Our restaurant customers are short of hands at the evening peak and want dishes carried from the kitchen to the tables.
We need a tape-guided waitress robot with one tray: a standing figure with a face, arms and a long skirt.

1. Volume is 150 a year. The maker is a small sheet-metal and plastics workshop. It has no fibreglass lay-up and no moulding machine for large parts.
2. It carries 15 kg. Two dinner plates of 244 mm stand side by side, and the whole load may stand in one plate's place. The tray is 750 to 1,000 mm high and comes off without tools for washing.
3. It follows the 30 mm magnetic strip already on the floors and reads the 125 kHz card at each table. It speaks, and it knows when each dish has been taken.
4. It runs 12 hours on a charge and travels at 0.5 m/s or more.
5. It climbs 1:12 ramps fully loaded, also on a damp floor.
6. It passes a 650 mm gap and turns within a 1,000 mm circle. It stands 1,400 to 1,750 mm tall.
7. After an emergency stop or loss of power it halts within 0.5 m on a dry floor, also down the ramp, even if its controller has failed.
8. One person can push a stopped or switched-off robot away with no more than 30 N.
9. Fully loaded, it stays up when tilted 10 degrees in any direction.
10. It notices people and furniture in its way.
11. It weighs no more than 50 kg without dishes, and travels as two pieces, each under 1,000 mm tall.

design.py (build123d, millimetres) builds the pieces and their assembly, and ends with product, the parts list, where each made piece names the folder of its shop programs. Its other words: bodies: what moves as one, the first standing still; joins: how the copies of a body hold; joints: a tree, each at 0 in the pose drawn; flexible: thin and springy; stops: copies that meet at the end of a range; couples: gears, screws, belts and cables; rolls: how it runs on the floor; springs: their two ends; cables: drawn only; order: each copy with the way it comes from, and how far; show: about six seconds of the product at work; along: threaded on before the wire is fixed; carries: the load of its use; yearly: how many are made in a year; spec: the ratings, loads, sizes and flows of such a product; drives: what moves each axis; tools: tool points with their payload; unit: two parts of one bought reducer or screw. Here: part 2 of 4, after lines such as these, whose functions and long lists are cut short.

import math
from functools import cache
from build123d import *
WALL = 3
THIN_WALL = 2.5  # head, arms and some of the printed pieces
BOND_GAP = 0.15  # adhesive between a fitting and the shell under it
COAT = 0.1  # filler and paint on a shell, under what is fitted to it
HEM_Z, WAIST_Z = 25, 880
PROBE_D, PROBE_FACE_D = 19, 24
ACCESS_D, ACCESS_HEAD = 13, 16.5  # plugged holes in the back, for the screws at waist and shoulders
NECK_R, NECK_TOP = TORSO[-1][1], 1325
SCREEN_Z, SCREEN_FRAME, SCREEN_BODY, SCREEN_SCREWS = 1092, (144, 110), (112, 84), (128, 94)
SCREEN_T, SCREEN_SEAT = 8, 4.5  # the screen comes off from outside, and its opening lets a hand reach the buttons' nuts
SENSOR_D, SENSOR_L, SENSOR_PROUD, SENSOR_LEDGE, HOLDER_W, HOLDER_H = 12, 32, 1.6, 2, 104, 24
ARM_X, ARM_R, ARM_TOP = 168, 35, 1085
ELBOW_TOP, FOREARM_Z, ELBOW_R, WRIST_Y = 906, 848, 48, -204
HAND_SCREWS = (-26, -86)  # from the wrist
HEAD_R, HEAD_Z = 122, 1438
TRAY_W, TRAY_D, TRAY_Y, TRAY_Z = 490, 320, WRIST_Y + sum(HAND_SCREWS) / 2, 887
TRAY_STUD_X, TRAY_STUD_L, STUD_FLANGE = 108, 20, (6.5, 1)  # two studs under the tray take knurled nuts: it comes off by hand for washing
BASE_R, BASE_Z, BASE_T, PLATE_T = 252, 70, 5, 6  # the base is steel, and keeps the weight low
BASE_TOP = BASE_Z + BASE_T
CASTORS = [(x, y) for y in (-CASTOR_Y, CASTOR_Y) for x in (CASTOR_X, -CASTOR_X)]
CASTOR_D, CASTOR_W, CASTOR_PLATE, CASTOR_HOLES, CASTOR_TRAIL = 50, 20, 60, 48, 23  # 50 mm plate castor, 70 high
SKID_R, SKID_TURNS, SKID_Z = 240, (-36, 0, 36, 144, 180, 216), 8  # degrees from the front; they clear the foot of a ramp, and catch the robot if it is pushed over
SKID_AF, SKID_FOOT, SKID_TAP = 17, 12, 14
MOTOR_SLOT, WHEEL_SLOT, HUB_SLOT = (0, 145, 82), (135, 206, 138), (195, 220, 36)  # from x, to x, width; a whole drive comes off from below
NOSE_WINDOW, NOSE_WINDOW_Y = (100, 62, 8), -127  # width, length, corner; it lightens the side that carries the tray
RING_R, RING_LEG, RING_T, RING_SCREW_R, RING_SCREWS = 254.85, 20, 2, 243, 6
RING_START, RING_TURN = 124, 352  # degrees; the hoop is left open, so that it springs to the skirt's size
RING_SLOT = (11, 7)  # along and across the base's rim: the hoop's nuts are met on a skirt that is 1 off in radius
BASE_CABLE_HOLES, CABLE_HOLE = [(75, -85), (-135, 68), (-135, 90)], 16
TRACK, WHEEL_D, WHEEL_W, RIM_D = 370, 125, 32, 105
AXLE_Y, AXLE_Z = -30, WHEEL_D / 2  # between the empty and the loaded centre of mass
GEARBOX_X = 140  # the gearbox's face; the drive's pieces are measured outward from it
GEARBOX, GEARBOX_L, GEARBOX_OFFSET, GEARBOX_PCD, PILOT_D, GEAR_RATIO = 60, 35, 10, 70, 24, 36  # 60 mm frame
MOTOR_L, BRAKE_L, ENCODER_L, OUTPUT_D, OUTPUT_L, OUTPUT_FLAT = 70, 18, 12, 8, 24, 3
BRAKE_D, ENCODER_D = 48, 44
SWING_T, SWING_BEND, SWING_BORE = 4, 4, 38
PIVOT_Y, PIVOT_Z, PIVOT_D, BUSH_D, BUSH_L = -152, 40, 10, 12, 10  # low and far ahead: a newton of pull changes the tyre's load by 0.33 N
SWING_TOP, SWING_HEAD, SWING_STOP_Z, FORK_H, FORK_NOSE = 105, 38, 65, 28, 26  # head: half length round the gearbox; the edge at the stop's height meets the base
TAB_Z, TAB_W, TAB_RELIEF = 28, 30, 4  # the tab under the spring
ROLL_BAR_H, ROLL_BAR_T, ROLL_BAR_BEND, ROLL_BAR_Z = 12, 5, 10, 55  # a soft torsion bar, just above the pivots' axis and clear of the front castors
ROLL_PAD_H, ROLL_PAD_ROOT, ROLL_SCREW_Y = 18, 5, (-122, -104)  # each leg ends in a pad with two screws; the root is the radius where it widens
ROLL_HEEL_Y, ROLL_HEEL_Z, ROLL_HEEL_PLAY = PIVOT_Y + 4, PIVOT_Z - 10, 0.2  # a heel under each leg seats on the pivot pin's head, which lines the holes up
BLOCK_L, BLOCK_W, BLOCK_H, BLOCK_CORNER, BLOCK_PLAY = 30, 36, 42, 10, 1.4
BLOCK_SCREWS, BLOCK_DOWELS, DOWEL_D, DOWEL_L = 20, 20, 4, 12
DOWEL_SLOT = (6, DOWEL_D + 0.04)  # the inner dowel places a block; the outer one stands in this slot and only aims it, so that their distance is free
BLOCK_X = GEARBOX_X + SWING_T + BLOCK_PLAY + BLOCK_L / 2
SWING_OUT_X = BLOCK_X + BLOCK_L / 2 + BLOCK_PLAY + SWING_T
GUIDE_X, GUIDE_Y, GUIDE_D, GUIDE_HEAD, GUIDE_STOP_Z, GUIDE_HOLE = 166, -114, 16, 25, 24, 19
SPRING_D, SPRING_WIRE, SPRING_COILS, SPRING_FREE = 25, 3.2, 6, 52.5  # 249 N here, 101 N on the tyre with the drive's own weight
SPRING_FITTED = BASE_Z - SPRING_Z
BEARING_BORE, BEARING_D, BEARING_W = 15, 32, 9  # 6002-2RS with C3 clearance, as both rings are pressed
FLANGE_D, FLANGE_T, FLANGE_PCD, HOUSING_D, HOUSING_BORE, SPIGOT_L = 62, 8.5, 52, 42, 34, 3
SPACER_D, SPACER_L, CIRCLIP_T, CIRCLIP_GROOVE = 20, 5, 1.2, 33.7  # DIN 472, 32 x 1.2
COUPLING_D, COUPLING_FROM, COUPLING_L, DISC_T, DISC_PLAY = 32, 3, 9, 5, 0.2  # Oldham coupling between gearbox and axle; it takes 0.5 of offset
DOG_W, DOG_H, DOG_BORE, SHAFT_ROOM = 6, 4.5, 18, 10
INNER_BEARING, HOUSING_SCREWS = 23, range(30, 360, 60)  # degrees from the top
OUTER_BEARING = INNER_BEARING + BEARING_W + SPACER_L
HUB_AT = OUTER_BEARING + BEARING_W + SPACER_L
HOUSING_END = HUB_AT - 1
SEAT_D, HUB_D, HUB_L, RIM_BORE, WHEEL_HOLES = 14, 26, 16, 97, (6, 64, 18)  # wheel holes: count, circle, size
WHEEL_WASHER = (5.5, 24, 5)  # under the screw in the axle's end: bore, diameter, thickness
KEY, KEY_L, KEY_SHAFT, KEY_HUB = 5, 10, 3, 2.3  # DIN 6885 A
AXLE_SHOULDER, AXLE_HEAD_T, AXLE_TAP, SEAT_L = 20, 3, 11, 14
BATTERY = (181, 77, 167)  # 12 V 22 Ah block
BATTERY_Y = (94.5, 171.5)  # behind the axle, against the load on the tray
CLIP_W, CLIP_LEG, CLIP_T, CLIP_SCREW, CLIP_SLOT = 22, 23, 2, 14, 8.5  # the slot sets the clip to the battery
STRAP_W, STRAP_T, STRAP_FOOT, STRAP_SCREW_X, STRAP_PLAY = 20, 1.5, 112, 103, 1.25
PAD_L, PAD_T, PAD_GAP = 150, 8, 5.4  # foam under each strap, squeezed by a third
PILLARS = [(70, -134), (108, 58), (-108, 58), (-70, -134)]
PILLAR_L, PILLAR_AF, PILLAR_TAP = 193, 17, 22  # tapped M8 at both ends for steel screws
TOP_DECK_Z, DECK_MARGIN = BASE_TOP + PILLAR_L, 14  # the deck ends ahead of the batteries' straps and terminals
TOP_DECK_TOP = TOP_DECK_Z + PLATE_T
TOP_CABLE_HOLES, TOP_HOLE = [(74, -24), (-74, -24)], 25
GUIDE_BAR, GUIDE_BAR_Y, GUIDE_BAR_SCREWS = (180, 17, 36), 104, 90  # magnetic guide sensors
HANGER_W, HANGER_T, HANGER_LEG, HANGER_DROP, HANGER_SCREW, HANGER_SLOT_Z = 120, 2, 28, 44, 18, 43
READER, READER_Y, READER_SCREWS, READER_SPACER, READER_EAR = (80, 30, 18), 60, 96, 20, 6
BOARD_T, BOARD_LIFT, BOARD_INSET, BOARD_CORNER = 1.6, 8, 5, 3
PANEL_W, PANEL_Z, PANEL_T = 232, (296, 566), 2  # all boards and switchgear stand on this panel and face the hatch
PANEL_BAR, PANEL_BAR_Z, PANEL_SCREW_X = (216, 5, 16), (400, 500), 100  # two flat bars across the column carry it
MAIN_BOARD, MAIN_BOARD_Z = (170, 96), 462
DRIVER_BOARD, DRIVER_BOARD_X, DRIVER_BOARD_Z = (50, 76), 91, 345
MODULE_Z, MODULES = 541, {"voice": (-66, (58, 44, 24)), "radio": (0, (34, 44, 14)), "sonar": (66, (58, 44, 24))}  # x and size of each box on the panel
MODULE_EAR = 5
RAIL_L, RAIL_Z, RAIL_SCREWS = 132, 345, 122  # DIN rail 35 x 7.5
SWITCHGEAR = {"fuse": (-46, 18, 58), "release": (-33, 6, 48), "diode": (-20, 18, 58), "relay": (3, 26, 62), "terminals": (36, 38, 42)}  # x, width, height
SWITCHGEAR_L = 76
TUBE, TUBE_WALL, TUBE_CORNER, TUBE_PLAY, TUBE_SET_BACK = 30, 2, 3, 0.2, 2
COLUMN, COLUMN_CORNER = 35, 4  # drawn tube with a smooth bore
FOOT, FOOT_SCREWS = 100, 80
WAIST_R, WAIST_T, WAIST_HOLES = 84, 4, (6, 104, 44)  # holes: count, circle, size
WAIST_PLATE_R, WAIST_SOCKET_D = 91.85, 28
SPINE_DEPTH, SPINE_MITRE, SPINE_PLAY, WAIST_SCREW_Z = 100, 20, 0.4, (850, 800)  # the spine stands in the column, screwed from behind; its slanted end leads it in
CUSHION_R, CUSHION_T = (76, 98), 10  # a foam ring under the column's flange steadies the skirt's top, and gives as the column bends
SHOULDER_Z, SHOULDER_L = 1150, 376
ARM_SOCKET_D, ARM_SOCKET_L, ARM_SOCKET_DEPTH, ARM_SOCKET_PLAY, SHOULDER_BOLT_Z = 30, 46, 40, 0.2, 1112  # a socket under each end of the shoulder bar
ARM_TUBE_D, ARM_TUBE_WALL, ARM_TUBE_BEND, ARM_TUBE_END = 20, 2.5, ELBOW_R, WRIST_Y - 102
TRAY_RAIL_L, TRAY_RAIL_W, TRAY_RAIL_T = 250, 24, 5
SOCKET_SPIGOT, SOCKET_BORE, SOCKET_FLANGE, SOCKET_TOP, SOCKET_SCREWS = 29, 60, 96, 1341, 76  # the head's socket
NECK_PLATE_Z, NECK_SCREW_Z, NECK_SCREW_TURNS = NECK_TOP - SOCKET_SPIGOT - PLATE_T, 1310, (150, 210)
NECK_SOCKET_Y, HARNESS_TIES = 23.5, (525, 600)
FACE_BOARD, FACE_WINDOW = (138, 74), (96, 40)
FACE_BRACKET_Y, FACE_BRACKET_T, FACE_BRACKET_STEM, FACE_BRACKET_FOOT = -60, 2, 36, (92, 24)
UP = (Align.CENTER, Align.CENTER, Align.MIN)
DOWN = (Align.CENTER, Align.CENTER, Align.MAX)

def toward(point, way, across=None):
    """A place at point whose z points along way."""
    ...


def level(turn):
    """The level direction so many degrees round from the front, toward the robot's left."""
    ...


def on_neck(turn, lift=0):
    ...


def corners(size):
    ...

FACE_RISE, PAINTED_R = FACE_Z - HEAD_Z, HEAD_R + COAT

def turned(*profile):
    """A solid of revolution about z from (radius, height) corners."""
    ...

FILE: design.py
def tapped(d, length):
    """A blind tapped hole from z = 0 down: thread, core hole and the drill's point."""
    core = d - PITCH[d]
    deep = length + 3 * PITCH[d]
    return turned((0, 0), (d / 2, 0), (d / 2, -length), (core / 2, -length), (core / 2, -deep), (0, -deep - 0.3 * core))


def folded(plane, points, thickness, radius):
    """The section of a bent strip, from the corners of its middle line and its inside radius."""
    with BuildSketch(plane) as section:
        with BuildLine():
            FilletPolyline(*points, radius=radius + thickness / 2)
        trace(line_width=thickness)
    return section.sketch


def drill(holes):
    """Through holes in the piece at hand, from (place, size) pairs."""
    for at, size in holes:
        with Locations(at):
            Cylinder(size / 2, 40, mode=Mode.SUBTRACT)


PITCH = {3: 0.5, 4: 0.7, 5: 0.8, 6: 1, 8: 1.25}
CLEAR = {3: 3.4, 4: 4.5, 5: 5.5, 6: 6.6, 8: 9}
CLINCH = {4: (5.4, 7.9, 2), 5: (6.4, 8.7, 2), 6: (8.7, 11, 4)}  # self-clinching nuts: hole, diameter, height
SINK = 2.24  # a countersunk head, in diameters (ISO 10642)

# ================================================================ chassis
CASTOR_SCREWS = [(x + dx, y + dy) for x, y in CASTORS for dx, dy in corners((CASTOR_HOLES, CASTOR_HOLES))]
SKIDS = [tuple(level(turn) * SKID_R)[:2] for turn in SKID_TURNS]
RING_HOLES = [tuple(place.position)[:2] for place in PolarLocations(RING_SCREW_R, RING_SCREWS)]
BATTERY_PLAY = 0.25
CLIPS = [Location((way * (BATTERY[0] / 2 + BATTERY_PLAY), sum(BATTERY_Y) / 2 + dy, BASE_TOP), (0, 0, 90 - 90 * way)) for way in (1, -1) for dy in (-12, 12)]
CLIPS += [Location((0, y + way * (BATTERY[1] / 2 + BATTERY_PLAY), BASE_TOP), (0, 0, 90 * way)) for y, way in zip(BATTERY_Y, (-1, 1))]
CLIP_SCREWS = [tuple((place * Pos(CLIP_SCREW, 0, 0)).position)[:2] for place in CLIPS]
STRAP_SCREWS = [(x, y) for y in BATTERY_Y for x in (STRAP_SCREW_X, -STRAP_SCREW_X)]
HANGERS = [Rot(0, 0, turn) * Pos(0, GUIDE_BAR_Y, BASE_Z) for turn in (180, 0)]
HANGER_SCREWS = [(x, y) for y in (HANGER_SCREW - GUIDE_BAR_Y, GUIDE_BAR_Y - HANGER_SCREW) for x in (GUIDE_BAR_SCREWS / 2, -GUIDE_BAR_SCREWS / 2)]
READER_HOLES = [(x, READER_Y) for x in (READER_SCREWS / 2, -READER_SCREWS / 2)]
BLOCK_HOLES = [(way * BLOCK_X, PIVOT_Y + dy) for way in (1, -1) for dy in (BLOCK_SCREWS / 2, -BLOCK_SCREWS / 2)]
DOWELS = [(way * (BLOCK_X + out * BLOCK_DOWELS / 2), PIVOT_Y) for way in (1, -1) for out in (-1, 1)]
DOWEL_HOLES, DOWEL_SLOTS = DOWELS[::2], DOWELS[1::2]  # the holes are H7
GUIDE_HOLES = [(GUIDE_X, GUIDE_Y), (-GUIDE_X, GUIDE_Y)]
BASE_PLAIN = [(at, CLEAR[8]) for at in PILLARS] + [(at, CLINCH[6][0]) for at in GUIDE_HOLES] + [(at, CLEAR[5]) for at in BLOCK_HOLES]
BASE_PLAIN += [(at, 6) for at in CASTOR_SCREWS + SKIDS]  # for flush clinch studs: castors and skids come off from below
BASE_TAPPED = [(at, 5) for at in CLIP_SCREWS + STRAP_SCREWS] + [(at, 4) for at in HANGER_SCREWS + READER_HOLES]


def base_outline():
    with BuildSketch() as slot:
        for start, end, width in (MOTOR_SLOT, WHEEL_SLOT, HUB_SLOT):
            with Locations((0, AXLE_Y)):
                with GridLocations(start + end, 0, 2, 1):
                    Rectangle(end - start, width)
        fillet(slot.vertices(), 4)
    with BuildSketch() as outline:
        Circle(BASE_R)
        add(slot.sketch, mode=Mode.SUBTRACT)
        with Locations((0, NOSE_WINDOW_Y)):
            RectangleRounded(*NOSE_WINDOW, mode=Mode.SUBTRACT)
        with PolarLocations(RING_SCREW_R, RING_SCREWS):
            SlotOverall(*RING_SLOT, rotation=90, mode=Mode.SUBTRACT)
        with Locations(*BASE_CABLE_HOLES):
            Circle(CABLE_HOLE / 2, mode=Mode.SUBTRACT)
    return outline.sketch


def make_base_plate():
    with BuildPart() as plate:
        extrude(base_outline(), BASE_T)
        drill(BASE_PLAIN + BASE_TAPPED + [(at, DOWEL_D) for at in DOWEL_HOLES])
        with BuildSketch():
            with Locations(*DOWEL_SLOTS):
                SlotOverall(*DOWEL_SLOT)
        extrude(amount=BASE_T, mode=Mode.SUBTRACT)
    return plate.part


SKID_L, SKID_CONE = BASE_Z - SKID_Z, 4.5  # the cone runs out past the hexagon's corners


def make_tip_skid():
    """A hexagon post that is screwed onto its stud; the cone at its foot rides over edges."""
    foot = SKID_FOOT / 2
    with BuildPart() as skid:
        with BuildSketch():
            RegularPolygon(SKID_AF / 2, 6, major_radius=False)
        extrude(amount=-SKID_L)
        add(turned((0, -SKID_L), (foot, -SKID_L), (foot + SKID_CONE, SKID_CONE - SKID_L), (foot + SKID_CONE, 0), (0, 0)), mode=Mode.INTERSECT)
        add(tapped(6, SKID_TAP), mode=Mode.SUBTRACT)
    return skid.part


def make_skirt_ring():
    with BuildPart() as ring:
        with BuildSketch(Plane((0, 0, 0), level(RING_START), level(RING_START - 90))):
            Polygon((RING_R - RING_LEG, 0), (RING_R, 0), (RING_R, RING_LEG), (RING_R - RING_T, RING_LEG), (RING_R - RING_T, RING_T), (RING_R - RING_LEG, RING_T), align=None)
        revolve(axis=Axis.Z, revolution_arc=RING_TURN)
        drill([(at, CLINCH[5][0]) for at in RING_HOLES])
    return ring.part


def clip_slot():
    with BuildSketch() as slot:
        with Locations((CLIP_SCREW, 0)):
            SlotOverall(CLIP_SLOT, CLEAR[5])
    return slot.sketch


def make_battery_clip():
    with BuildPart() as clip:
        extrude(folded(Plane.XZ, [(CLIP_T / 2, CLIP_LEG), (CLIP_T / 2, CLIP_T / 2), (CLIP_LEG, CLIP_T / 2)], CLIP_T, CLIP_T), CLIP_W / 2, both=True)
        extrude(clip_slot(), CLIP_T, mode=Mode.SUBTRACT)
    return clip.part


STRAP_X, STRAP_H = BATTERY[0] / 2 + STRAP_PLAY + STRAP_T / 2, BATTERY[2] + PAD_GAP + STRAP_T / 2
STRAP = [(-STRAP_FOOT, STRAP_T / 2), (-STRAP_X, STRAP_T / 2), (-STRAP_X, STRAP_H), (STRAP_X, STRAP_H), (STRAP_X, STRAP_T / 2), (STRAP_FOOT, STRAP_T / 2)]


def make_battery_strap():
    with BuildPart() as strap:
        extrude(folded(Plane.XZ, STRAP, STRAP_T, STRAP_T), STRAP_W / 2, both=True)
        drill([((x, 0), CLEAR[5]) for x in (STRAP_SCREW_X, -STRAP_SCREW_X)])
    return strap.part


HANGER_SLOT = 12  # sets the sensor's height over the strip


def make_sensor_hanger():
    with BuildPart() as hanger:
        extrude(folded(Plane.YZ, [(-HANGER_LEG, -HANGER_T / 2), (-HANGER_T / 2, -HANGER_T / 2), (-HANGER_T / 2, -HANGER_DROP)], HANGER_T, HANGER_T), HANGER_W / 2, both=True)
        drill([((x, -HANGER_SCREW), CLEAR[4]) for x in (GUIDE_BAR_SCREWS / 2, -GUIDE_BAR_SCREWS / 2)])
        with BuildSketch(Plane.XZ):
            with Locations((0, HANGER_SLOT_Z - BASE_Z)):
                with GridLocations(GUIDE_BAR_SCREWS, 0, 2, 1):
                    SlotOverall(HANGER_SLOT, CLEAR[4], rotation=90)
        extrude(amount=HANGER_T, mode=Mode.SUBTRACT)
    return hanger.part


def make_pillar():
    with BuildPart() as pillar:
        with BuildSketch():
            RegularPolygon(PILLAR_AF / 2, 6, major_radius=False)
        extrude(amount=PILLAR_L)
        with Locations(Pos(0, 0, PILLAR_L), Rot(180, 0, 0)):
            add(tapped(8, PILLAR_TAP), mode=Mode.SUBTRACT)
    return pillar.part


FOOT_HOLES = corners((FOOT_SCREWS, FOOT_SCREWS))


def make_top_deck():
    with BuildPart() as deck:
        with BuildSketch():
            Polygon(*PILLARS, align=None)
            offset(amount=DECK_MARGIN)
        extrude(amount=PLATE_T)
        drill([(at, CLEAR[8]) for at in PILLARS] + [(at, CLEAR[6]) for at in FOOT_HOLES] + [(at, TOP_HOLE) for at in TOP_CABLE_HOLES])
    return deck.part


def board_holes(size):
    return corners((size[0] - 2 * BOARD_INSET, size[1] - 2 * BOARD_INSET))


def main_board_holes():
    return board_holes(MAIN_BOARD) + [(0, 22)]


PANEL_Y = COLUMN / 2 + PANEL_BAR[1] + PANEL_T


def on_panel(x, z, lift=0):
    """A place on the board panel's rear face; its y points down."""
    return toward((x, PANEL_Y + lift, z), (0, 1, 0), (1, 0, 0))


MAIN_PLACE, DRIVER_PLACES = on_panel(0, MAIN_BOARD_Z), [on_panel(way * DRIVER_BOARD_X, DRIVER_BOARD_Z) for way in (1, -1)]
STANDOFFS = [MAIN_PLACE * Pos(at) for at in main_board_holes()] + [place * Pos(at) for place in DRIVER_PLACES for at in board_holes(DRIVER_BOARD)]
STANDOFF_D = 4.2  # M3 clinch standoff
MODULE_HOLES = [on_panel(x + way * (size[0] / 2 + MODULE_EAR), MODULE_Z) for x, size in MODULES.values() for way in (1, -1)]
RAIL_HOLES = [on_panel(way * RAIL_SCREWS / 2, RAIL_Z) for way in (1, -1)]
PANEL_SCREWS = [on_panel(way * PANEL_SCREW_X, z) for z in PANEL_BAR_Z for way in (1, -1)]
PANEL_HOLES = [(place, STANDOFF_D) for place in STANDOFFS] + [(place, CLINCH[4][0]) for place in MODULE_HOLES + RAIL_HOLES] + [(place, CLEAR[5]) for place in PANEL_SCREWS]


def panel_outline():
    with BuildSketch() as outline:
        with Locations((0, -sum(PANEL_Z) / 2)):
            RectangleRounded(PANEL_W, PANEL_Z[1] - PANEL_Z[0], 8)
    return outline.sketch


def make_board_panel():
    with BuildPart() as panel:
        with BuildSketch(Plane(on_panel(0, 0))):
            add(panel_outline())
        extrude(amount=-PANEL_T)
        drill(PANEL_HOLES)
    return panel.part


def make_panel_bar():
    with BuildPart() as bar:
        Box(*PANEL_BAR)
        drill([(toward((way * PANEL_SCREW_X, 0, 0), (0, 1, 0)), 5) for way in (1, -1)])
    return bar.part


def circuit_board(size, holes):
    with BuildPart() as board:
        with BuildSketch():
            RectangleRounded(*size, BOARD_CORNER)
        extrude(amount=BOARD_T)
        drill([(at, 3.2) for at in holes])
    return board.part


def make_main_board():
    return circuit_board(MAIN_BOARD, main_board_holes())


def make_driver_board():
    return circuit_board(DRIVER_BOARD, board_holes(DRIVER_BOARD))


def make_face_board():
    return circuit_board(FACE_BOARD, board_holes(FACE_BOARD))


# ================================================================ drives
def on_drive(side, out=0):
    """A place on a wheel's axis, out from the gearbox's face; z points outward and x up."""
    return toward((side * (GEARBOX_X + out), AXLE_Y, AXLE_Z), (side, 0, 0), (0, 0, 1))


def on_pivot(side, x, way=1):
    return toward((side * x, PIVOT_Y, PIVOT_Z), (side * way, 0, 0), (0, 0, 1))


def roll_screws(side):
    """The places of the roll bar's screws on a cheek's outer face; z points outward."""
    return [toward((side * (GEARBOX_X + SWING_T), y, ROLL_BAR_Z), (side, 0, 0), (0, 0, 1)) for y in ROLL_SCREW_Y]


GEARBOX_HOLES = [(GEARBOX_OFFSET + x, y) for x, y in corners((GEARBOX_PCD / math.sqrt(2),) * 2)]
HOUSING_HOLES = [(FLANGE_PCD / 2 * math.cos(math.radians(t)), FLANGE_PCD / 2 * math.sin(math.radians(t))) for t in HOUSING_SCREWS]
FORK_BOTTOM, FORK_TOP, FORK_END, SWING_NOSE_Y = PIVOT_Z - FORK_H / 2, PIVOT_Z + FORK_H / 2, PIVOT_Y + FORK_H / 2, PIVOT_Y - FORK_NOSE
TAB_FROM, TAB_TO, TAB_END = GUIDE_Y - TAB_W / 2, GUIDE_Y + TAB_W / 2, GUIDE_X + TAB_W / 2
SWING_ROOT_Y, TAB_ROOT_Z = SWING_NOSE_Y + SWING_T + SWING_BEND, TAB_Z + SWING_T + SWING_BEND  # where the bends begin
HEAD_FROM, HEAD_TO = AXLE_Y - SWING_HEAD, AXLE_Y + SWING_HEAD
SWING_CHEEK = [(SWING_ROOT_Y, FORK_BOTTOM), (HEAD_TO, FORK_BOTTOM), (HEAD_TO, SWING_TOP), (HEAD_FROM, SWING_TOP), (HEAD_FROM - 12, SWING_STOP_Z),
               (FORK_END + 8, SWING_STOP_Z), (PIVOT_Y, FORK_TOP), (SWING_ROOT_Y, FORK_TOP)]


def swing_cheek():
    with BuildSketch() as cheek:
        Polygon(*SWING_CHEEK, align=None)
        fillet(cheek.vertices().filter_by_position(Axis.X, TAB_TO, HEAD_TO), 10)
        with Locations((GUIDE_Y, TAB_ROOT_Z)):
            Rectangle(TAB_W, FORK_H, align=(Align.CENTER, Align.MAX), mode=Mode.SUBTRACT)
        with Locations(*[(y, FORK_BOTTOM) for y in (TAB_FROM - TAB_RELIEF / 2, TAB_TO + TAB_RELIEF / 2)]):
            SlotCenterToCenter(2 * (TAB_ROOT_Z - FORK_BOTTOM), TAB_RELIEF, rotation=90, mode=Mode.SUBTRACT)
    return cheek.sketch

@cache
def make_left_swing_arm():
    """One bent plate: a cheek for gearbox and bearing housing, a fork round the pivot block, and a tab under the spring."""
    middle = GEARBOX_X + SWING_T / 2
    nose, out, tab = SWING_NOSE_Y + SWING_T / 2, SWING_OUT_X - SWING_T / 2, TAB_Z + SWING_T / 2
    with BuildPart() as arm:
        with BuildSketch(Plane.YZ.offset(GEARBOX_X)):
            add(swing_cheek())
        extrude(amount=SWING_T, dir=(1, 0, 0))
        extrude(folded(Plane.XY.offset(FORK_BOTTOM), [(middle, PIVOT_Y), (middle, nose), (out, nose), (out, FORK_END)], SWING_T, SWING_BEND), FORK_H, dir=(0, 0, 1))
        extrude(folded(Plane.XZ.offset(-TAB_FROM), [(middle, PIVOT_Z), (middle, tab), (TAB_END, tab)], SWING_T, SWING_BEND), TAB_W, dir=(0, 1, 0))
        drill([(place, CLEAR[6]) for place in roll_screws(1)])
        drill([((GUIDE_X, GUIDE_Y, TAB_Z), GUIDE_HOLE), (on_drive(1), SWING_BORE), (on_pivot(1, GEARBOX_X), PIVOT_D), (on_pivot(1, SWING_OUT_X), PIVOT_D)])
        drill([(on_drive(1) * Pos(*at), 3) for at in HOUSING_HOLES])
        with Locations(*[on_drive(1, SWING_T) * Pos(*at) for at in GEARBOX_HOLES]):
            CounterSinkHole(CLEAR[4] / 2, 4 * SINK / 2, SWING_T, 90)
    return arm.part


def make_right_swing_arm():
    with BuildPart() as arm:
        mirror(make_left_swing_arm(), about=Plane.YZ)
    return arm.part


ROLL_LEG_X, ROLL_LEG_FROM = GEARBOX_X - ROLL_BAR_T / 2, PIVOT_Y + ROLL_BAR_T / 2 + ROLL_BAR_BEND  # a leg's middle, and where its bend ends


def roll_bar_leg():
    """A leg as it stands in y and z: the pad, and the heel, which a relief keeps out of the bend."""
    under, relief_end = ROLL_BAR_Z - ROLL_BAR_H / 2, ROLL_LEG_FROM + ROLL_BAR_T / 2
    slope = (relief_end, ROLL_HEEL_Z), (ROLL_SCREW_Y[0], ROLL_BAR_Z - ROLL_PAD_H / 2)
    with BuildSketch() as leg:
        with Locations((ROLL_LEG_FROM, ROLL_BAR_Z)):
            Rectangle(ROLL_SCREW_Y[0] - ROLL_LEG_FROM, ROLL_BAR_H, align=(Align.MIN, Align.CENTER))
        SlotCenterPoint((sum(ROLL_SCREW_Y) / 2, ROLL_BAR_Z), (ROLL_SCREW_Y[1], ROLL_BAR_Z), ROLL_PAD_H)
        fillet(leg.vertices().group_by(Axis.X)[1], ROLL_PAD_ROOT)
        Polygon((ROLL_HEEL_Y, ROLL_HEEL_Z), *slope, (ROLL_SCREW_Y[0], under), (ROLL_HEEL_Y, under), align=None)
        fillet([leg.vertices().sort_by_distance(at)[0] for at in slope], ROLL_PAD_ROOT)
        SlotCenterPoint((PIVOT_Y, under - ROLL_BAR_T / 2), (relief_end, under - ROLL_BAR_T / 2), ROLL_BAR_T, mode=Mode.SUBTRACT)
        with Locations((PIVOT_Y, PIVOT_Z)):
            Circle(PIN_HEAD[0] / 2 + ROLL_HEEL_PLAY, mode=Mode.SUBTRACT)
        fillet(leg.vertices().filter_by(lambda corner: corner.X < ROLL_LEG_FROM - 1), 1)
    return leg.sketch


def make_roll_bar():
    """A shallow U, bolted inside both cheeks. So near the pivots' axis it only twists: it steadies the body, and lets each wheel follow the floor."""
    middle_line = [(ROLL_LEG_X, ROLL_SCREW_Y[0]), (ROLL_LEG_X, PIVOT_Y), (-ROLL_LEG_X, PIVOT_Y), (-ROLL_LEG_X, ROLL_SCREW_Y[0])]
    with BuildPart() as bar:
        extrude(folded(Plane.XY.offset(ROLL_BAR_Z), middle_line, ROLL_BAR_T, ROLL_BAR_BEND), ROLL_BAR_H / 2, both=True)
        with BuildSketch(Plane.YZ.offset(ROLL_LEG_X), Plane.YZ.offset(-ROLL_LEG_X)):
            add(roll_bar_leg())
        extrude(amount=ROLL_BAR_T / 2, both=True)
        drill([(place, CLEAR[6]) for place in roll_screws(1) + roll_screws(-1)])
    return bar.part


BLOCK_TAP, DOWEL_DEPTH, LEAD_IN = 13, 7, 0.5


def make_pivot_block():
    """It hangs under the base plate, where two dowels set the wheel's direction."""
    core = DOWEL_D / 2 - 0.1
    with BuildPart() as block:
        Box(BLOCK_L, BLOCK_W, BLOCK_H, align=UP)
        fillet(block.edges().filter_by(Axis.X).group_by(Axis.Z)[-1], BLOCK_CORNER)
        with Locations((0, 0, BASE_Z - PIVOT_Z)):
            Cylinder(BUSH_D / 2, BLOCK_L, rotation=(0, 90, 0), mode=Mode.SUBTRACT)  # H7, for two flanged bushes
        chamfer(block.edges().filter_by(GeomType.CIRCLE).filter_by(lambda e: e.is_closed), LEAD_IN)
        with GridLocations(0, BLOCK_SCREWS, 1, 2):
            add(Rot(180, 0, 0) * tapped(5, BLOCK_TAP), mode=Mode.SUBTRACT)
        with GridLocations(BLOCK_DOWELS, 0, 2, 1):
            add(turned((0, 0), (DOWEL_D / 2, 0), (DOWEL_D / 2, DOWEL_DEPTH + 1), (core, DOWEL_DEPTH + 1), (0, DOWEL_DEPTH + 1 + 0.6 * core)), mode=Mode.SUBTRACT)
    return block.part


PIN_GRIP, PIN_D, PIN_HEAD, PIN_GROOVE = SWING_OUT_X - GEARBOX_X + 0.6, PIVOT_D - 0.05, (14, 3), (8, 1.05)  # groove for a DIN 6799 clip
PIN_L = PIN_GRIP + 3.5


def make_pivot_pin():
    r, head, groove = PIN_D / 2, PIN_HEAD[0] / 2, PIN_GROOVE[0] / 2
    with BuildPart() as pin:
        add(turned((0, PIN_HEAD[1]), (head, PIN_HEAD[1]), (head, 0), (r, 0), (r, LEAD_IN - PIN_L), (r - LEAD_IN, -PIN_L), (0, -PIN_L)))
        add(turned((groove, -PIN_GRIP), (head, -PIN_GRIP), (head, -PIN_GRIP - PIN_GROOVE[1]), (groove, -PIN_GRIP - PIN_GROOVE[1])), mode=Mode.SUBTRACT)
    return pin.part


GUIDE_L, GUIDE_CAP, GUIDE_FLOOR, GUIDE_BORE = BASE_Z - GUIDE_STOP_Z, 3, 8, 11


def make_spring_guide():
    """A sleeve that is screwed under the base plate, through tab and spring; its head stops the arm on the way down."""
    with BuildPart() as guide:
        add(turned((CLEAR[6] / 2, 0), (GUIDE_D / 2 - LEAD_IN, 0), (GUIDE_D / 2, LEAD_IN), (GUIDE_D / 2, GUIDE_L), (GUIDE_HEAD / 2, GUIDE_L), (GUIDE_HEAD / 2, GUIDE_L + GUIDE_CAP),
                   (GUIDE_BORE / 2, GUIDE_L + GUIDE_CAP), (GUIDE_BORE / 2, GUIDE_FLOOR), (CLEAR[6] / 2, GUIDE_FLOOR)))
    return guide.part


def make_drive_spring():
    """The coil is drawn as the tube that it fills"""
    with BuildPart() as spring:
        Cylinder(SPRING_D / 2, SPRING_FITTED, align=UP)
        Cylinder(SPRING_D / 2 - SPRING_WIRE, SPRING_FITTED, align=UP, mode=Mode.SUBTRACT)
    return spring.part


HOUSING_RELIEF, HOUSING_SHOULDER, CIRCLIP_AT, SPIGOT_D = 27, INNER_BEARING - 2, OUTER_BEARING + BEARING_W, SWING_BORE - 0.2
HOUSING_SEAT = BEARING_D - 0.02  # N7


def make_bearing_housing():
    pilot, seat, flange_top = SPIGOT_D / 2, HOUSING_SEAT / 2, SWING_T + FLANGE_T
    with BuildPart() as housing:
        add(turned((0, SWING_T - SPIGOT_L), (pilot - 0.3, SWING_T - SPIGOT_L), (pilot, SWING_T - SPIGOT_L + 0.3), (pilot, SWING_T), (FLANGE_D / 2, SWING_T), (FLANGE_D / 2, flange_top),
                   (HOUSING_D / 2, flange_top), (HOUSING_D / 2, HOUSING_END - LEAD_IN), (HOUSING_D / 2 - LEAD_IN, HOUSING_END), (0, HOUSING_END)))
        add(turned((0, 0), (HOUSING_BORE / 2, 0), (HOUSING_BORE / 2, HOUSING_SHOULDER), (HOUSING_RELIEF / 2, HOUSING_SHOULDER), (HOUSING_RELIEF / 2, INNER_BEARING), (seat, INNER_BEARING),
                   (seat, HOUSING_END - LEAD_IN), (seat + LEAD_IN, HOUSING_END), (0, HOUSING_END)), mode=Mode.SUBTRACT)  # one seat for both bearings
        with Locations((0, 0, CIRCLIP_AT)):
            Cylinder(CIRCLIP_GROOVE / 2, CIRCLIP_T + 0.1, align=UP, mode=Mode.SUBTRACT)
        drill([(at, CLEAR[3]) for at in HOUSING_HOLES])
    return housing.part


COUPLING_TO, SET_SCREW_AT = COUPLING_FROM + COUPLING_L, COUPLING_FROM + COUPLING_L / 2
DISC_AT = COUPLING_TO + DISC_PLAY


def dogs(z, turn):
    with BuildSketch(Plane.XY.offset(z)) as pair:
        Circle(COUPLING_D / 2)
        Circle(DOG_BORE / 2, mode=Mode.SUBTRACT)
        Rectangle(2 * COUPLING_D, DOG_W, rotation=turn, mode=Mode.INTERSECT)
    return pair.sketch


def make_coupling_hub():
    with BuildPart() as hub:
        add(turned((OUTPUT_D / 2 + LEAD_IN, COUPLING_FROM), (COUPLING_D / 2, COUPLING_FROM), (COUPLING_D / 2, COUPLING_TO), (OUTPUT_D / 2, COUPLING_TO), (OUTPUT_D / 2, COUPLING_FROM + LEAD_IN)))  # H7
        extrude(dogs(COUPLING_TO, 90), DOG_H)
        with Locations(toward((0, 0, SET_SCREW_AT), (1, 0, 0))):
            Cylinder(2.5, COUPLING_D, align=UP, mode=Mode.SUBTRACT)  # M5, onto the flat of the gearbox's shaft
    return hub.part


def make_coupling_disc():
    with BuildPart() as disc:
        with BuildSketch():
            Circle(COUPLING_D / 2)
            Circle(SHAFT_ROOM / 2, mode=Mode.SUBTRACT)
            with PolarLocations(DOG_BORE / 2 - 1, 4):
                Rectangle(COUPLING_D, DOG_W + DISC_PLAY, align=(Align.MIN, Align.CENTER), mode=Mode.SUBTRACT)
        extrude(amount=DISC_T)
    return disc.part


SEAT_AT, KEY_AT, AXLE_FROM = HUB_AT - 0.5, HUB_AT + SEAT_L / 2, DISC_AT + DISC_T + DISC_PLAY
AXLE_END, AXLE_BORE_END, SEAT_FIT = HUB_AT + SEAT_L, OUTPUT_L + 1, SEAT_D - 0.02
JOURNAL_D = BEARING_BORE + 0.012  # m5


def make_axle():
    """It runs in its own two bearings; the gearbox's shaft ends free in its bore, and only the dogs drive it."""
    journal, seat, head = JOURNAL_D / 2, SEAT_FIT / 2, AXLE_FROM + AXLE_HEAD_T
    with BuildPart() as axle:
        add(turned((0, AXLE_FROM), (COUPLING_D / 2, AXLE_FROM), (COUPLING_D / 2, head), (AXLE_SHOULDER / 2, head), (AXLE_SHOULDER / 2, INNER_BEARING), (journal, INNER_BEARING),
                   (journal, SEAT_AT - LEAD_IN), (seat, SEAT_AT), (seat, AXLE_END - LEAD_IN), (seat - LEAD_IN, AXLE_END), (0, AXLE_END)))
        extrude(dogs(AXLE_FROM, 0), -DOG_H)
        with Locations((0, 0, AXLE_END)):
            add(tapped(5, AXLE_TAP), mode=Mode.SUBTRACT)
        add(turned((0, AXLE_FROM), (SHAFT_ROOM / 2, AXLE_FROM), (SHAFT_ROOM / 2, AXLE_BORE_END), (0, AXLE_BORE_END + 0.3 * SHAFT_ROOM)), mode=Mode.SUBTRACT)
        with BuildSketch(Plane((SEAT_D / 2 - KEY_SHAFT, 0, KEY_AT), (0, 0, 1), (1, 0, 0))):
            SlotOverall(KEY_L, KEY)
        extrude(amount=KEY, mode=Mode.SUBTRACT)
    return axle.part


SPACER_BORE = BEARING_BORE + 0.1


def make_bearing_spacer():
    with BuildPart() as spacer:
        Cylinder(SPACER_D / 2, SPACER_L, align=UP)
        Cylinder(SPACER_BORE / 2, SPACER_L, align=UP, mode=Mode.SUBTRACT)
    return spacer.part


RIM_FROM, RIM_TO = TRACK / 2 - GEARBOX_X - WHEEL_W / 2, TRACK / 2 - GEARBOX_X + WHEEL_W / 2


def make_wheel_centre():
    """Dished over the bearings, so that the tyre runs right above them."""
    bore = SEAT_D / 2
    with BuildPart() as wheel:
        add(turned((bore + LEAD_IN, HUB_AT), (RIM_BORE / 2, HUB_AT), (RIM_BORE / 2, RIM_FROM), (RIM_D / 2, RIM_FROM), (RIM_D / 2, RIM_TO), (HUB_D / 2, RIM_TO),
                   (HUB_D / 2, HUB_AT + HUB_L - LEAD_IN), (HUB_D / 2 - LEAD_IN, HUB_AT + HUB_L), (bore, HUB_AT + HUB_L), (bore, HUB_AT + LEAD_IN)))
        with Locations((0, 0, HUB_AT)):
            Box(bore + KEY_HUB, KEY, HUB_L, align=(Align.MIN, Align.CENTER, Align.MIN), mode=Mode.SUBTRACT)
            with PolarLocations(WHEEL_HOLES[1] / 2, WHEEL_HOLES[0]):
                Hole(WHEEL_HOLES[2] / 2)
    return wheel.part


def make_wheel_washer():
    return ring(*WHEEL_WASHER)


def make_tyre():
    with BuildPart() as tyre:
        with Locations((0, 0, RIM_FROM)):
            Cylinder(WHEEL_D / 2, WHEEL_W, align=UP)
            fillet(tyre.edges().filter_by(GeomType.CIRCLE), 6)
            Cylinder(RIM_D / 2, WHEEL_W, align=UP, mode=Mode.SUBTRACT)
    return tyre.part


# ================================================================ column and upper frame
COLUMN_FROM, COLUMN_TO = TOP_DECK_TOP + TUBE_SET_BACK, WAIST_Z - WAIST_T
SPINE_FROM, SPINE_TO = WAIST_Z - SPINE_DEPTH, SHOULDER_Z - TUBE / 2
POST_FROM, POST_TO = SHOULDER_Z + TUBE / 2, NECK_PLATE_Z + PLATE_T - TUBE_SET_BACK
WAIST_WINDOWS = [tuple(level(90 + k * 360 / WAIST_HOLES[0]) * (WAIST_HOLES[1] / 2))[:2] for k in range(WAIST_HOLES[0])]
NECK_BORE, RIVET_NUT_HOLE = 2 * (NECK_R - WALL), 9


def square_tube(length, size=TUBE, corner=TUBE_CORNER):
    with BuildPart() as tube:
        with BuildSketch():
            RectangleRounded(size, size, corner)
            RectangleRounded(size - 2 * TUBE_WALL, size - 2 * TUBE_WALL, corner - TUBE_WALL, mode=Mode.SUBTRACT)
        extrude(amount=length)
    return tube.part


def waist_screws(y, start=0):
    """The places of the two screws from behind, in a tube that starts at this height."""
    return [toward((0, y, z - start), (0, 1, 0)) for z in WAIST_SCREW_Z]


def make_column():
    with BuildPart() as column:
        add(square_tube(COLUMN_TO - COLUMN_FROM, COLUMN, COLUMN_CORNER))
        drill([(place, CLEAR[6]) for place in waist_screws(COLUMN / 2, COLUMN_FROM)])
    return column.part


def make_spine():
    with BuildPart() as spine:
        with Locations((0, 0, -TUBE)):
            add(square_tube(SPINE_TO - SPINE_FROM + TUBE))
        split(bisect_by=Plane.XY.rotated((-SPINE_MITRE, 0, 0)))
        drill([(place, RIVET_NUT_HOLE) for place in waist_screws(TUBE / 2, SPINE_FROM)])
    return spine.part


def make_neck_post():
    return square_tube(POST_TO - POST_FROM)


ARM_PILOT, ARM_SOCKET_VENT = (20, TUBE + 3), 14  # pilot: diameter, length
SHOULDER_VENT = 8  # lets the air out of the spine and the post as they are welded on
SHOULDER_HOLES = [(SHOULDER_L / 2 + way * ARM_X, ARM_PILOT[0] + TUBE_PLAY) for way in (1, -1)] + [(SHOULDER_L / 2, SHOULDER_VENT)]


def make_shoulder_bar():
    with BuildPart() as bar:
        add(square_tube(SHOULDER_L))
        drill([(toward((0, 0, z), (1, 0, 0)), size) for z, size in SHOULDER_HOLES])
    return bar.part


ARM_SOCKET_BORE, BOLT_HEAD_HOLE = ARM_TUBE_D + ARM_SOCKET_PLAY, 11


def make_shoulder_socket():
    """Welded through the shoulder bar. The arm's tube stops on its floor, and the bolt's head draws the tube against its front wall."""
    bore, vent, pilot = ARM_SOCKET_BORE / 2, ARM_SOCKET_VENT / 2, ARM_PILOT[0] / 2
    with BuildPart() as socket:
        add(turned((bore + 2 * LEAD_IN, -ARM_SOCKET_L), (ARM_SOCKET_D / 2, -ARM_SOCKET_L), (ARM_SOCKET_D / 2, 0), (pilot, 0), (pilot, ARM_PILOT[1] - LEAD_IN), (pilot - LEAD_IN, ARM_PILOT[1]),
                   (vent, ARM_PILOT[1]), (vent, ARM_SOCKET_DEPTH - ARM_SOCKET_L), (bore, ARM_SOCKET_DEPTH - ARM_SOCKET_L), (bore, 2 * LEAD_IN - ARM_SOCKET_L)))
        for way, size in ((1, BOLT_HEAD_HOLE), (-1, 6)):
            with Locations(toward((0, 0, SHOULDER_BOLT_Z - SPINE_TO), (0, way, 0))):
                Cylinder(size / 2, ARM_SOCKET_D, align=UP, mode=Mode.SUBTRACT)
    return socket.part


def tube_plate(radius, holes, window=(TUBE + TUBE_PLAY, TUBE + TUBE_PLAY)):
    """A disc, or the square foot, with a window that locates a tube."""
    with BuildSketch() as outline:
        Circle(radius) if radius else RectangleRounded(FOOT, FOOT, 8)
        RectangleRounded(*window, TUBE_CORNER, mode=Mode.SUBTRACT)
        for at, size in holes:
            with Locations(at):
                Circle(size / 2, mode=Mode.SUBTRACT)
    return outline.sketch


def make_column_foot():
    with BuildPart() as foot:
        extrude(tube_plate(None, [(at, CLEAR[6]) for at in FOOT_HOLES], (COLUMN + TUBE_PLAY, COLUMN + TUBE_PLAY)), PLATE_T)
    return foot.part


def make_column_flange():
    """It lies on the column's end, pilots the spine and carries the waist plate."""
    with BuildPart() as flange:
        extrude(tube_plate(WAIST_R, [(at, WAIST_HOLES[2]) for at in WAIST_WINDOWS], (TUBE + SPINE_PLAY, COLUMN - 2 * TUBE_WALL)), WAIST_T)
    return flange.part


def make_waist_plate():
    with BuildPart() as plate:
        extrude(tube_plate(WAIST_PLATE_R, [(WAIST_WINDOWS[0], WAIST_SOCKET_D + 0.3)] + [(at, WAIST_HOLES[2]) for at in WAIST_WINDOWS[1:]]), WAIST_T)
    return plate.part


def make_waist_cushion():
    return ring(2 * CUSHION_R[0], 2 * CUSHION_R[1], CUSHION_T)


def neck_plate_outline():
    return tube_plate(NECK_BORE / 2 - BOND_GAP, [])


def make_neck_plate():
    with BuildPart() as plate:
        extrude(neck_plate_outline(), PLATE_T)
        drill([((0, NECK_SOCKET_Y), 8)])  # M8 x 1, for the face's connector
    return plate.part


ARM_TUBE_TOP = SPINE_TO - ARM_SOCKET_L + ARM_SOCKET_DEPTH


def make_arm_tube():
    with BuildPart() as tube:
        with BuildLine() as path:
            FilletPolyline((0, 0, ARM_TUBE_TOP), (0, 0, FOREARM_Z), (0, ARM_TUBE_END, FOREARM_Z), radius=ARM_TUBE_BEND)
        with BuildSketch(Plane.XY.offset(ARM_TUBE_TOP)):
            Circle(ARM_TUBE_D / 2)
            Circle(ARM_TUBE_D / 2 - ARM_TUBE_WALL, mode=Mode.SUBTRACT)
        sweep(path=path.line)
        chamfer([face.outer_wire().edge() for face in tube.faces().filter_by(GeomType.PLANE)], LEAD_IN)
        drill([(toward((0, 0, SHOULDER_BOLT_Z), (0, 1, 0)), CLEAR[6])])
        drill([((0, WRIST_Y + y, FOREARM_Z), 5) for y in HAND_SCREWS])  # M5 through both walls
    return tube.part


TRAY_EAR = (TRAY_STUD_X - ARM_X, 0)


def tray_rail_outline():
    with BuildSketch() as outline:
        SlotOverall(TRAY_RAIL_L, TRAY_RAIL_W, rotation=90)
        SlotCenterPoint((TRAY_EAR[0] / 2 - 1, 0), TRAY_EAR, TRAY_RAIL_W)
        with Locations(TRAY_EAR):
            Circle(STUD_FLANGE[0] / 2 + 0.5, mode=Mode.SUBTRACT)
    return outline.sketch


def make_tray_rail():
    with BuildPart() as rail:
        extrude(tray_rail_outline(), TRAY_RAIL_T)
        with Locations(*[(0, WRIST_Y + y - TRAY_Y, TRAY_RAIL_T) for y in HAND_SCREWS]):
            CounterSinkHole(CLEAR[5] / 2, 5 * SINK / 2, counter_sink_angle=90)
    return rail.part


SOCKET_R, SOCKET_BALL, SOCKET_PILOT = NECK_BORE / 2 - 0.3, HEAD_R - THIN_WALL - BOND_GAP, (2.8, 13)
SOCKET_FROM, SOCKET_TO = NECK_TOP - SOCKET_SPIGOT - HEAD_Z, SOCKET_TOP - HEAD_Z


def socket_seat(r):
    return r, -math.sqrt(SOCKET_BALL**2 - r**2)


def make_head_socket():
    """Bonded into the head, whose inside its flange follows; its spigot stands in the neck."""
    with BuildPart() as socket:
        with BuildSketch(Plane.XZ):
            with BuildLine():
                Polyline(socket_seat(SOCKET_FLANGE / 2), (SOCKET_FLANGE / 2, SOCKET_TO), (SOCKET_BORE / 2, SOCKET_TO), (SOCKET_BORE / 2, SOCKET_FROM), (SOCKET_R - 1, SOCKET_FROM), (SOCKET_R, SOCKET_FROM + 1), socket_seat(SOCKET_R))
                RadiusArc(socket_seat(SOCKET_R), socket_seat(SOCKET_FLANGE / 2), -SOCKET_BALL)
            make_face()
        revolve(axis=Axis.Z)
        with Locations((SOCKET_SCREWS / 2, 0, SOCKET_TO), (-SOCKET_SCREWS / 2, 0, SOCKET_TO)):
            add(turned((0, 0), (SOCKET_PILOT[0] / 2, 0), (SOCKET_PILOT[0] / 2, -SOCKET_PILOT[1]), (0, -SOCKET_PILOT[1] - 0.3 * SOCKET_PILOT[0])), mode=Mode.SUBTRACT)
        with Locations(*[Pos(0, 0, -HEAD_Z) * on_neck(turn) for turn in NECK_SCREW_TURNS]):
            Hole(2, 20)
    return socket.part


def make_face_bracket():
    t, top, low = FACE_BRACKET_T, FACE_RISE + FACE_BOARD[1] / 2, SOCKET_TO + FACE_BRACKET_T / 2
    with BuildPart() as bracket:
        extrude(folded(Plane.YZ, [(0, low), (FACE_BRACKET_Y + t / 2, low), (FACE_BRACKET_Y + t / 2, top)], t, t), FACE_BRACKET_STEM / 2, both=True)
        with BuildSketch(Plane.XY.offset(SOCKET_TO)):
            RectangleRounded(*FACE_BRACKET_FOOT, 4)
        extrude(amount=t)
        with BuildSketch(Plane.XZ.offset(-FACE_BRACKET_Y).shift_origin((0, FACE_BRACKET_Y, FACE_RISE))):
            RectangleRounded(*FACE_BOARD, 4)
        extrude(amount=-t)
        with BuildSketch(Plane.XZ.offset(-FACE_BRACKET_Y).shift_origin((0, FACE_BRACKET_Y, FACE_RISE))):
            RectangleRounded(*FACE_WINDOW, 4)
            with Locations(*board_holes(FACE_BOARD)):
                Circle(STANDOFF_D / 2)
        extrude(amount=-t, mode=Mode.SUBTRACT)
        drill([((x, 0, SOCKET_TO), 4) for x in (SOCKET_SCREWS / 2, -SOCKET_SCREWS / 2)])
    return bracket.part


# ================================================================ bought units, to their catalogue sizes
MOTOR_FROM = -GEARBOX_L - MOTOR_L
BRAKE_FROM = MOTOR_FROM - BRAKE_L
GEAR_D, GEAR_FROM, GEAR_TO, PINION_D = 34, -22, -14, 8.6  # the gearbox's last wheel and the motor's pinion


def make_gearbox_case():
    with BuildPart() as case:
        with BuildSketch():
            with Locations((GEARBOX_OFFSET, 0)):
                RectangleRounded(GEARBOX, GEARBOX, 4)
        extrude(amount=-GEARBOX_L)
        Cylinder(PILOT_D / 2 - 0.025, 2, align=UP)
        with Locations((0, 0, 2)):
            Hole(OUTPUT_D / 2 + 0.05, 2 - GEAR_TO)
        with Locations((0, 0, GEAR_FROM - 0.2)):
            Cylinder(GEAR_D / 2 + 0.5, GEAR_TO - GEAR_FROM + 0.4, align=UP, mode=Mode.SUBTRACT)
        with Locations((GEARBOX_OFFSET, 0, -GEARBOX_L)):
            Cylinder(PINION_D / 2 + 0.3, GEARBOX_L + GEAR_FROM, align=UP, mode=Mode.SUBTRACT)
        with Locations(*GEARBOX_HOLES):
            Hole(2, 12)
    return case.part


def make_gearbox_shaft():
    with BuildPart() as shaft:
        add(turned((0, GEAR_FROM), (GEAR_D / 2, GEAR_FROM), (GEAR_D / 2, GEAR_TO), (OUTPUT_D / 2 - 0.01, GEAR_TO), (OUTPUT_D / 2 - 0.01, OUTPUT_L - 0.5), (OUTPUT_D / 2 - 0.5, OUTPUT_L), (0, OUTPUT_L)))
        with Locations((OUTPUT_FLAT, 0, COUPLING_FROM)):
            Box(4, OUTPUT_D, OUTPUT_L, align=(Align.MIN, Align.CENTER, Align.MIN), mode=Mode.SUBTRACT)
    return shaft.part


def make_motor_case():
    with BuildPart() as case:
        with BuildSketch(Plane.XY.offset(-GEARBOX_L)):
            RectangleRounded(GEARBOX, GEARBOX, 4)
        extrude(amount=-8)
        with Locations((0, 0, MOTOR_FROM)):
            Cylinder(GEARBOX / 2 - 1, MOTOR_L, align=UP)
            Cylinder(3.05, MOTOR_L, align=UP, mode=Mode.SUBTRACT)
        with Locations((0, 0, MOTOR_FROM + 5)):
            Cylinder(19.5, MOTOR_L - 13, align=UP, mode=Mode.SUBTRACT)
        with Locations((0, 0, MOTOR_FROM + 12)):
            Cylinder(6, GEARBOX + 6, rotation=(90, 0, 0))  # brush caps
            Cylinder(9.5, 14, mode=Mode.SUBTRACT)
    return case.part


def make_motor_armature():
    """Encoder magnet, shaft, brake disc, commutator, iron stack and pinion."""
    end, back, front = BRAKE_FROM, MOTOR_FROM, -GEARBOX_L
    with BuildPart() as armature:
        add(turned((0, end - 7), (8, end - 7), (8, end - 3), (3, end - 3), (3, back - 4), (16, back - 4), (16, back - 2), (3, back - 2), (3, back + 6), (9, back + 6), (9, back + 19),
                   (19, back + 19), (19, front - 10), (3, front - 10), (3, front + 1), (PINION_D / 2, front + 1), (PINION_D / 2, GEAR_FROM - 0.2), (0, GEAR_FROM - 0.2)))
    return armature.part


def make_motor_brake():
    """Springs clamp the armature's disc until the coil lifts them; drawn lifted, as one solid"""
    with BuildPart() as brake:
        with Locations((0, 0, BRAKE_FROM)):
            add(ring(8, BRAKE_D, BRAKE_L))
        with Locations((0, 0, MOTOR_FROM - 3)):
            Cylinder(17, 2.4, mode=Mode.SUBTRACT)
    return brake.part


def make_motor_encoder():
    with BuildPart() as cap:
        with Locations((0, 0, BRAKE_FROM)):
            Cylinder(ENCODER_D / 2, ENCODER_L, align=DOWN)
            fillet(cap.edges().sort_by(Axis.Z)[0], 3)
            Cylinder(9, 8, align=DOWN, mode=Mode.SUBTRACT)
    return cap.part


def ring(bore, outside, width):
    with BuildPart() as solid:
        Cylinder(outside / 2, width, align=UP)
        Cylinder(bore / 2, width, align=UP, mode=Mode.SUBTRACT)
    return solid.part


def make_pin_clip():
    with BuildPart() as clip:
        add(ring(PIN_GROOVE[0], 16, 1))
        Box(10, 6.5, 2, align=(Align.MAX, Align.CENTER, Align.CENTER), mode=Mode.SUBTRACT)
    return clip.part


def make_pivot_bush():
    with BuildPart() as bush:
        add(turned((PIVOT_D / 2, 1), (9, 1), (9, 0), (BUSH_D / 2, 0), (BUSH_D / 2, 1.8 - BUSH_L), (BUSH_D / 2 - 0.45, 1 - BUSH_L), (PIVOT_D / 2, 1 - BUSH_L)))
    return bush.part


def make_wheel_key():
    with BuildPart() as key:
        with BuildSketch():
            SlotOverall(KEY_L, KEY)
        extrude(amount=KEY)
    return key.part


CASTOR_AXLE = Location((-CASTOR_TRAIL, 0, CASTOR_D / 2 - BASE_Z), (90, 0, 0))


def make_castor_plate():
    with BuildPart() as plate:
        with BuildSketch():
            RectangleRounded(CASTOR_PLATE, CASTOR_PLATE, 5)
            with GridLocations(CASTOR_HOLES, CASTOR_HOLES, 2, 2):
                Circle(3.1, mode=Mode.SUBTRACT)
        extrude(amount=-2)
        add(turned((0, -2), (14.4, -2), (18.4, -5.6), (4, -5.6), (4, -12.2), (5.8, -12.2), (3.6, -14), (0, -14)))  # upper race and king pin
    return plate.part


def make_castor_fork():
    with BuildPart() as fork:
        with BuildSketch(Plane.YZ):
            with Locations((0, -10 - BASE_Z)):
                RectangleRounded(29, 2 * BASE_Z, 5)
                RectangleRounded(25, 2 * BASE_Z - 4, 3, mode=Mode.SUBTRACT)
        extrude(amount=2 * CASTOR_D, both=True)
        with BuildSketch(Plane.XZ):
            with Locations((-CASTOR_TRAIL, CASTOR_D / 2 - BASE_Z)):
                Circle(7.8)
            with Locations((0, -14)):
                Rectangle(40, 8)
            make_hull()
        extrude(amount=CASTOR_D, both=True, mode=Mode.INTERSECT)
        with Locations((0, 0, -10)):
            Cone(20, 18.4, 4, align=UP)  # lower race
            Cylinder(4.1, 24, mode=Mode.SUBTRACT)
        with Locations(CASTOR_AXLE):
            Cylinder(3, 37)
    return fork.part


def make_castor_wheel():
    with BuildPart() as wheel:
        with Locations(CASTOR_AXLE):
            Cylinder(CASTOR_D / 2, CASTOR_W)
            fillet(wheel.edges().filter_by(GeomType.CIRCLE), 3)
            Cylinder(7.4, 24.6)
            Cylinder(3.1, 50, mode=Mode.SUBTRACT)
    return wheel.part


TERMINALS, TERMINAL_Z = [(76, 25), (-76, 25)], BATTERY[2] - 8  # plus, minus


def make_battery():
    with BuildPart() as battery:
        Box(*BATTERY, align=UP)
        fillet(battery.edges().filter_by(Axis.Z) + battery.edges().group_by(Axis.Z)[-1], 3)
        for x, y in TERMINALS:
            with Locations((x, y, TERMINAL_Z - 4)):
                Box(30, 28, 14, align=UP, mode=Mode.SUBTRACT)
                Cylinder(7, 4, align=UP)
            with Locations((x, y, TERMINAL_Z)):
                Hole(2.5, 10)
    return battery.part


def make_strap_pad():
    with BuildPart() as pad:
        Box(PAD_L, STRAP_W, PAD_T, align=DOWN)
    return pad.part


LUG_REACH = 20


def make_ring_terminal():
    with BuildPart() as lug:
        with BuildSketch():
            Circle(4.75)
            Rectangle(10, 5, align=(Align.MIN, Align.CENTER))
            Circle(2.65, mode=Mode.SUBTRACT)
        extrude(amount=1)
        with Locations(toward((9, 0, 3), (1, 0, 0))):
            Cylinder(3, LUG_REACH - 9, align=UP)
    return lug.part


def make_guide_sensor():
    with BuildPart() as bar:
        Box(*GUIDE_BAR, align=(Align.CENTER, Align.MIN, Align.CENTER))
        chamfer(bar.edges().filter_by(Axis.X), 2)
        with Locations(*[toward((x, 0, 0), (0, -1, 0)) for x in (GUIDE_BAR_SCREWS / 2, -GUIDE_BAR_SCREWS / 2)]):
            Hole(2, 10)
    return bar.part


def eared_box(size, screws, ear_t=3):
    """A potted module with a screw ear at each end."""
    with BuildPart() as box:
        with BuildSketch():
            RectangleRounded(*size[:2], 3)
        extrude(amount=size[2])
        with BuildSketch():
            SlotCenterToCenter(screws, 9)
            with GridLocations(screws, 0, 2, 1):
                Circle(CLEAR[4] / 2, mode=Mode.SUBTRACT)
        extrude(amount=ear_t)
    return box.part


def module(name):
    size = MODULES[name][1]
    return eared_box(size, size[0] + 2 * MODULE_EAR)


RAIL_H = 7.5

def make_din_rail():
    with BuildPart() as rail:
        with BuildSketch(Plane.YZ):
            Polygon((0, 0), (13.5, 0), (13.5, RAIL_H - 1), (17.5, RAIL_H - 1), (17.5, RAIL_H), (12.5, RAIL_H), (12.5, 1), (0, 1), align=None)
            mirror(about=Plane.YZ)
        extrude(amount=RAIL_L / 2, both=True)
        drill([((way * RAIL_SCREWS / 2, 0), CLEAR[4]) for way in (1, -1)])
    return rail.part


def rail_device(name):
    """Modular switchgear; its foot clips round the lips of a 35 mm rail."""
    _, width, height = SWITCHGEAR[name]
    with BuildPart() as device:
        with BuildSketch(Plane.YZ):
            Polygon((0, RAIL_H), (17.5, RAIL_H), (17.5, RAIL_H - 1), (16, RAIL_H - 1), (16, 3), (SWITCHGEAR_L / 2, 3), (SWITCHGEAR_L / 2, 40), (22.5, 40), (22.5, RAIL_H + height), (0, RAIL_H + height), align=None)
            mirror(about=Plane.YZ)
        extrude(amount=width / 2, both=True)
        with Locations((0, 0, 40)):
            with GridLocations(12 if width > 20 else 0, 60, max(width // 12, 1), 2):
                Cylinder(min(width / 3, 2.5), 8, mode=Mode.SUBTRACT)  # terminal screws
        if name == "fuse":
            with Locations((0, 8, RAIL_H + height)):
                Box(width - 6, 8, 8, align=UP)  # handle
    return device.part


PROBE_L, PROBE_ARM, PROBE_BARB = 18, (5, 1.2, 14), 0.5  # arm: width, thickness, length


def make_probe():
    """Two spring arms snap behind the skirt's wall."""
    body, catch = PROBE_D / 2 - 0.05, -WALL - 2 * COAT
    width, thick, length = PROBE_ARM
    with BuildPart() as probe:
        add(turned((0, 2), (PROBE_FACE_D / 2 - 2, 2), (PROBE_FACE_D / 2, 0.6), (PROBE_FACE_D / 2, 0), (body, 0), (body, -length), (body - 1.5, -PROBE_L), (0, -PROBE_L)))
        with Locations((0, 0, 1.4)):
            add(ring(14, 15.5, 0.6), mode=Mode.SUBTRACT)  # round the transducer
        with GridLocations(0, 2 * body, 1, 2):
            Box(width + 2, 4 * thick, length, align=DOWN, mode=Mode.SUBTRACT)
        with BuildPart():
            add(turned((body - thick, -length), (body, -length), (body, catch - 3), (PROBE_D / 2 + PROBE_BARB, catch - 0.4), (PROBE_D / 2 + PROBE_BARB, catch), (body, catch), (body, -1), (body - thick, -1)))
            Box(width, PROBE_FACE_D, PROBE_L, align=DOWN, mode=Mode.INTERSECT)
    return probe.part


def make_hole_plug():
    """Four barbed fingers snap behind the wall."""
    shank, barb, deep = ACCESS_D / 2 - 0.05, ACCESS_D / 2 + 0.35, 9.5
    with BuildPart() as plug:
        add(turned((0, 1.5), (ACCESS_HEAD / 2, 1.2), (ACCESS_HEAD / 2, 0), (shank, 0), (shank, -3.2), (barb, -3.8), (shank - 0.5, -deep), (shank - 1.1, -deep), (shank - 1.1, 0), (0, 0)))
        with Locations((0, 0, -0.8)):
            with PolarLocations(shank, 4):
                Box(4, 1.6, deep, align=DOWN, mode=Mode.SUBTRACT)
    return plug.part


def make_tray_sensor():
    with BuildPart() as sensor:
        Cylinder(SENSOR_D / 2, SENSOR_L, align=DOWN)
        chamfer(sensor.edges().sort_by(Axis.Z)[0], 1)
        Cylinder(SENSOR_D / 2 - 1, 0.5, align=DOWN, mode=Mode.SUBTRACT)  # the lens lies inside a rim
    return sensor.part


def make_screen_case():
    with BuildPart() as case:
        with BuildSketch():
            RectangleRounded(*SCREEN_FRAME, 5)
        extrude(amount=SCREEN_T)
        fillet(case.edges().group_by(Axis.Z)[-1], 2)
        with BuildSketch():
            RectangleRounded(*SCREEN_BODY, 5)
        extrude(amount=-26)
        with Locations((0, 0, SCREEN_T)):
            Box(*SCREEN_BODY, 2, align=DOWN, mode=Mode.SUBTRACT)
            with Locations(*corners(SCREEN_SCREWS)):
                CounterBoreHole(CLEAR[4] / 2, 4.25, SCREEN_T - SCREEN_SEAT, SCREEN_T)
    return case.part


def make_screen_glass():
    with BuildPart() as glass:
        with Locations((0, 0, SCREEN_T - 2)):
            Box(SCREEN_BODY[0] - 0.4, SCREEN_BODY[1] - 0.4, 1.5, align=UP)
    return glass.part


def make_waist_socket():
    with BuildPart() as socket:
        add(turned((0, 22), (12, 22), (12, 14), (WAIST_SOCKET_D / 2, 14), (WAIST_SOCKET_D / 2, 0), (17, 0), (17, -3), (13, -3), (13, -14), (0, -14)))
    return socket.part


def make_waist_plug():
    with BuildPart() as plug:
        add(turned((0, -14), (13, -14), (13, -5), (16, -5), (16, -24), (13, -24), (13, -44), (8, -58), (0, -58)))
    return plug.part


NECK_SOCKET_L, NECK_PLUG_L = 10, 36


def make_neck_socket():
    with BuildPart() as socket:
        Cylinder(4, NECK_SOCKET_L, align=DOWN)
        add(hexagon(10, 2.5, 6))
        Cylinder(3.25, 10, align=UP)
    return socket.part
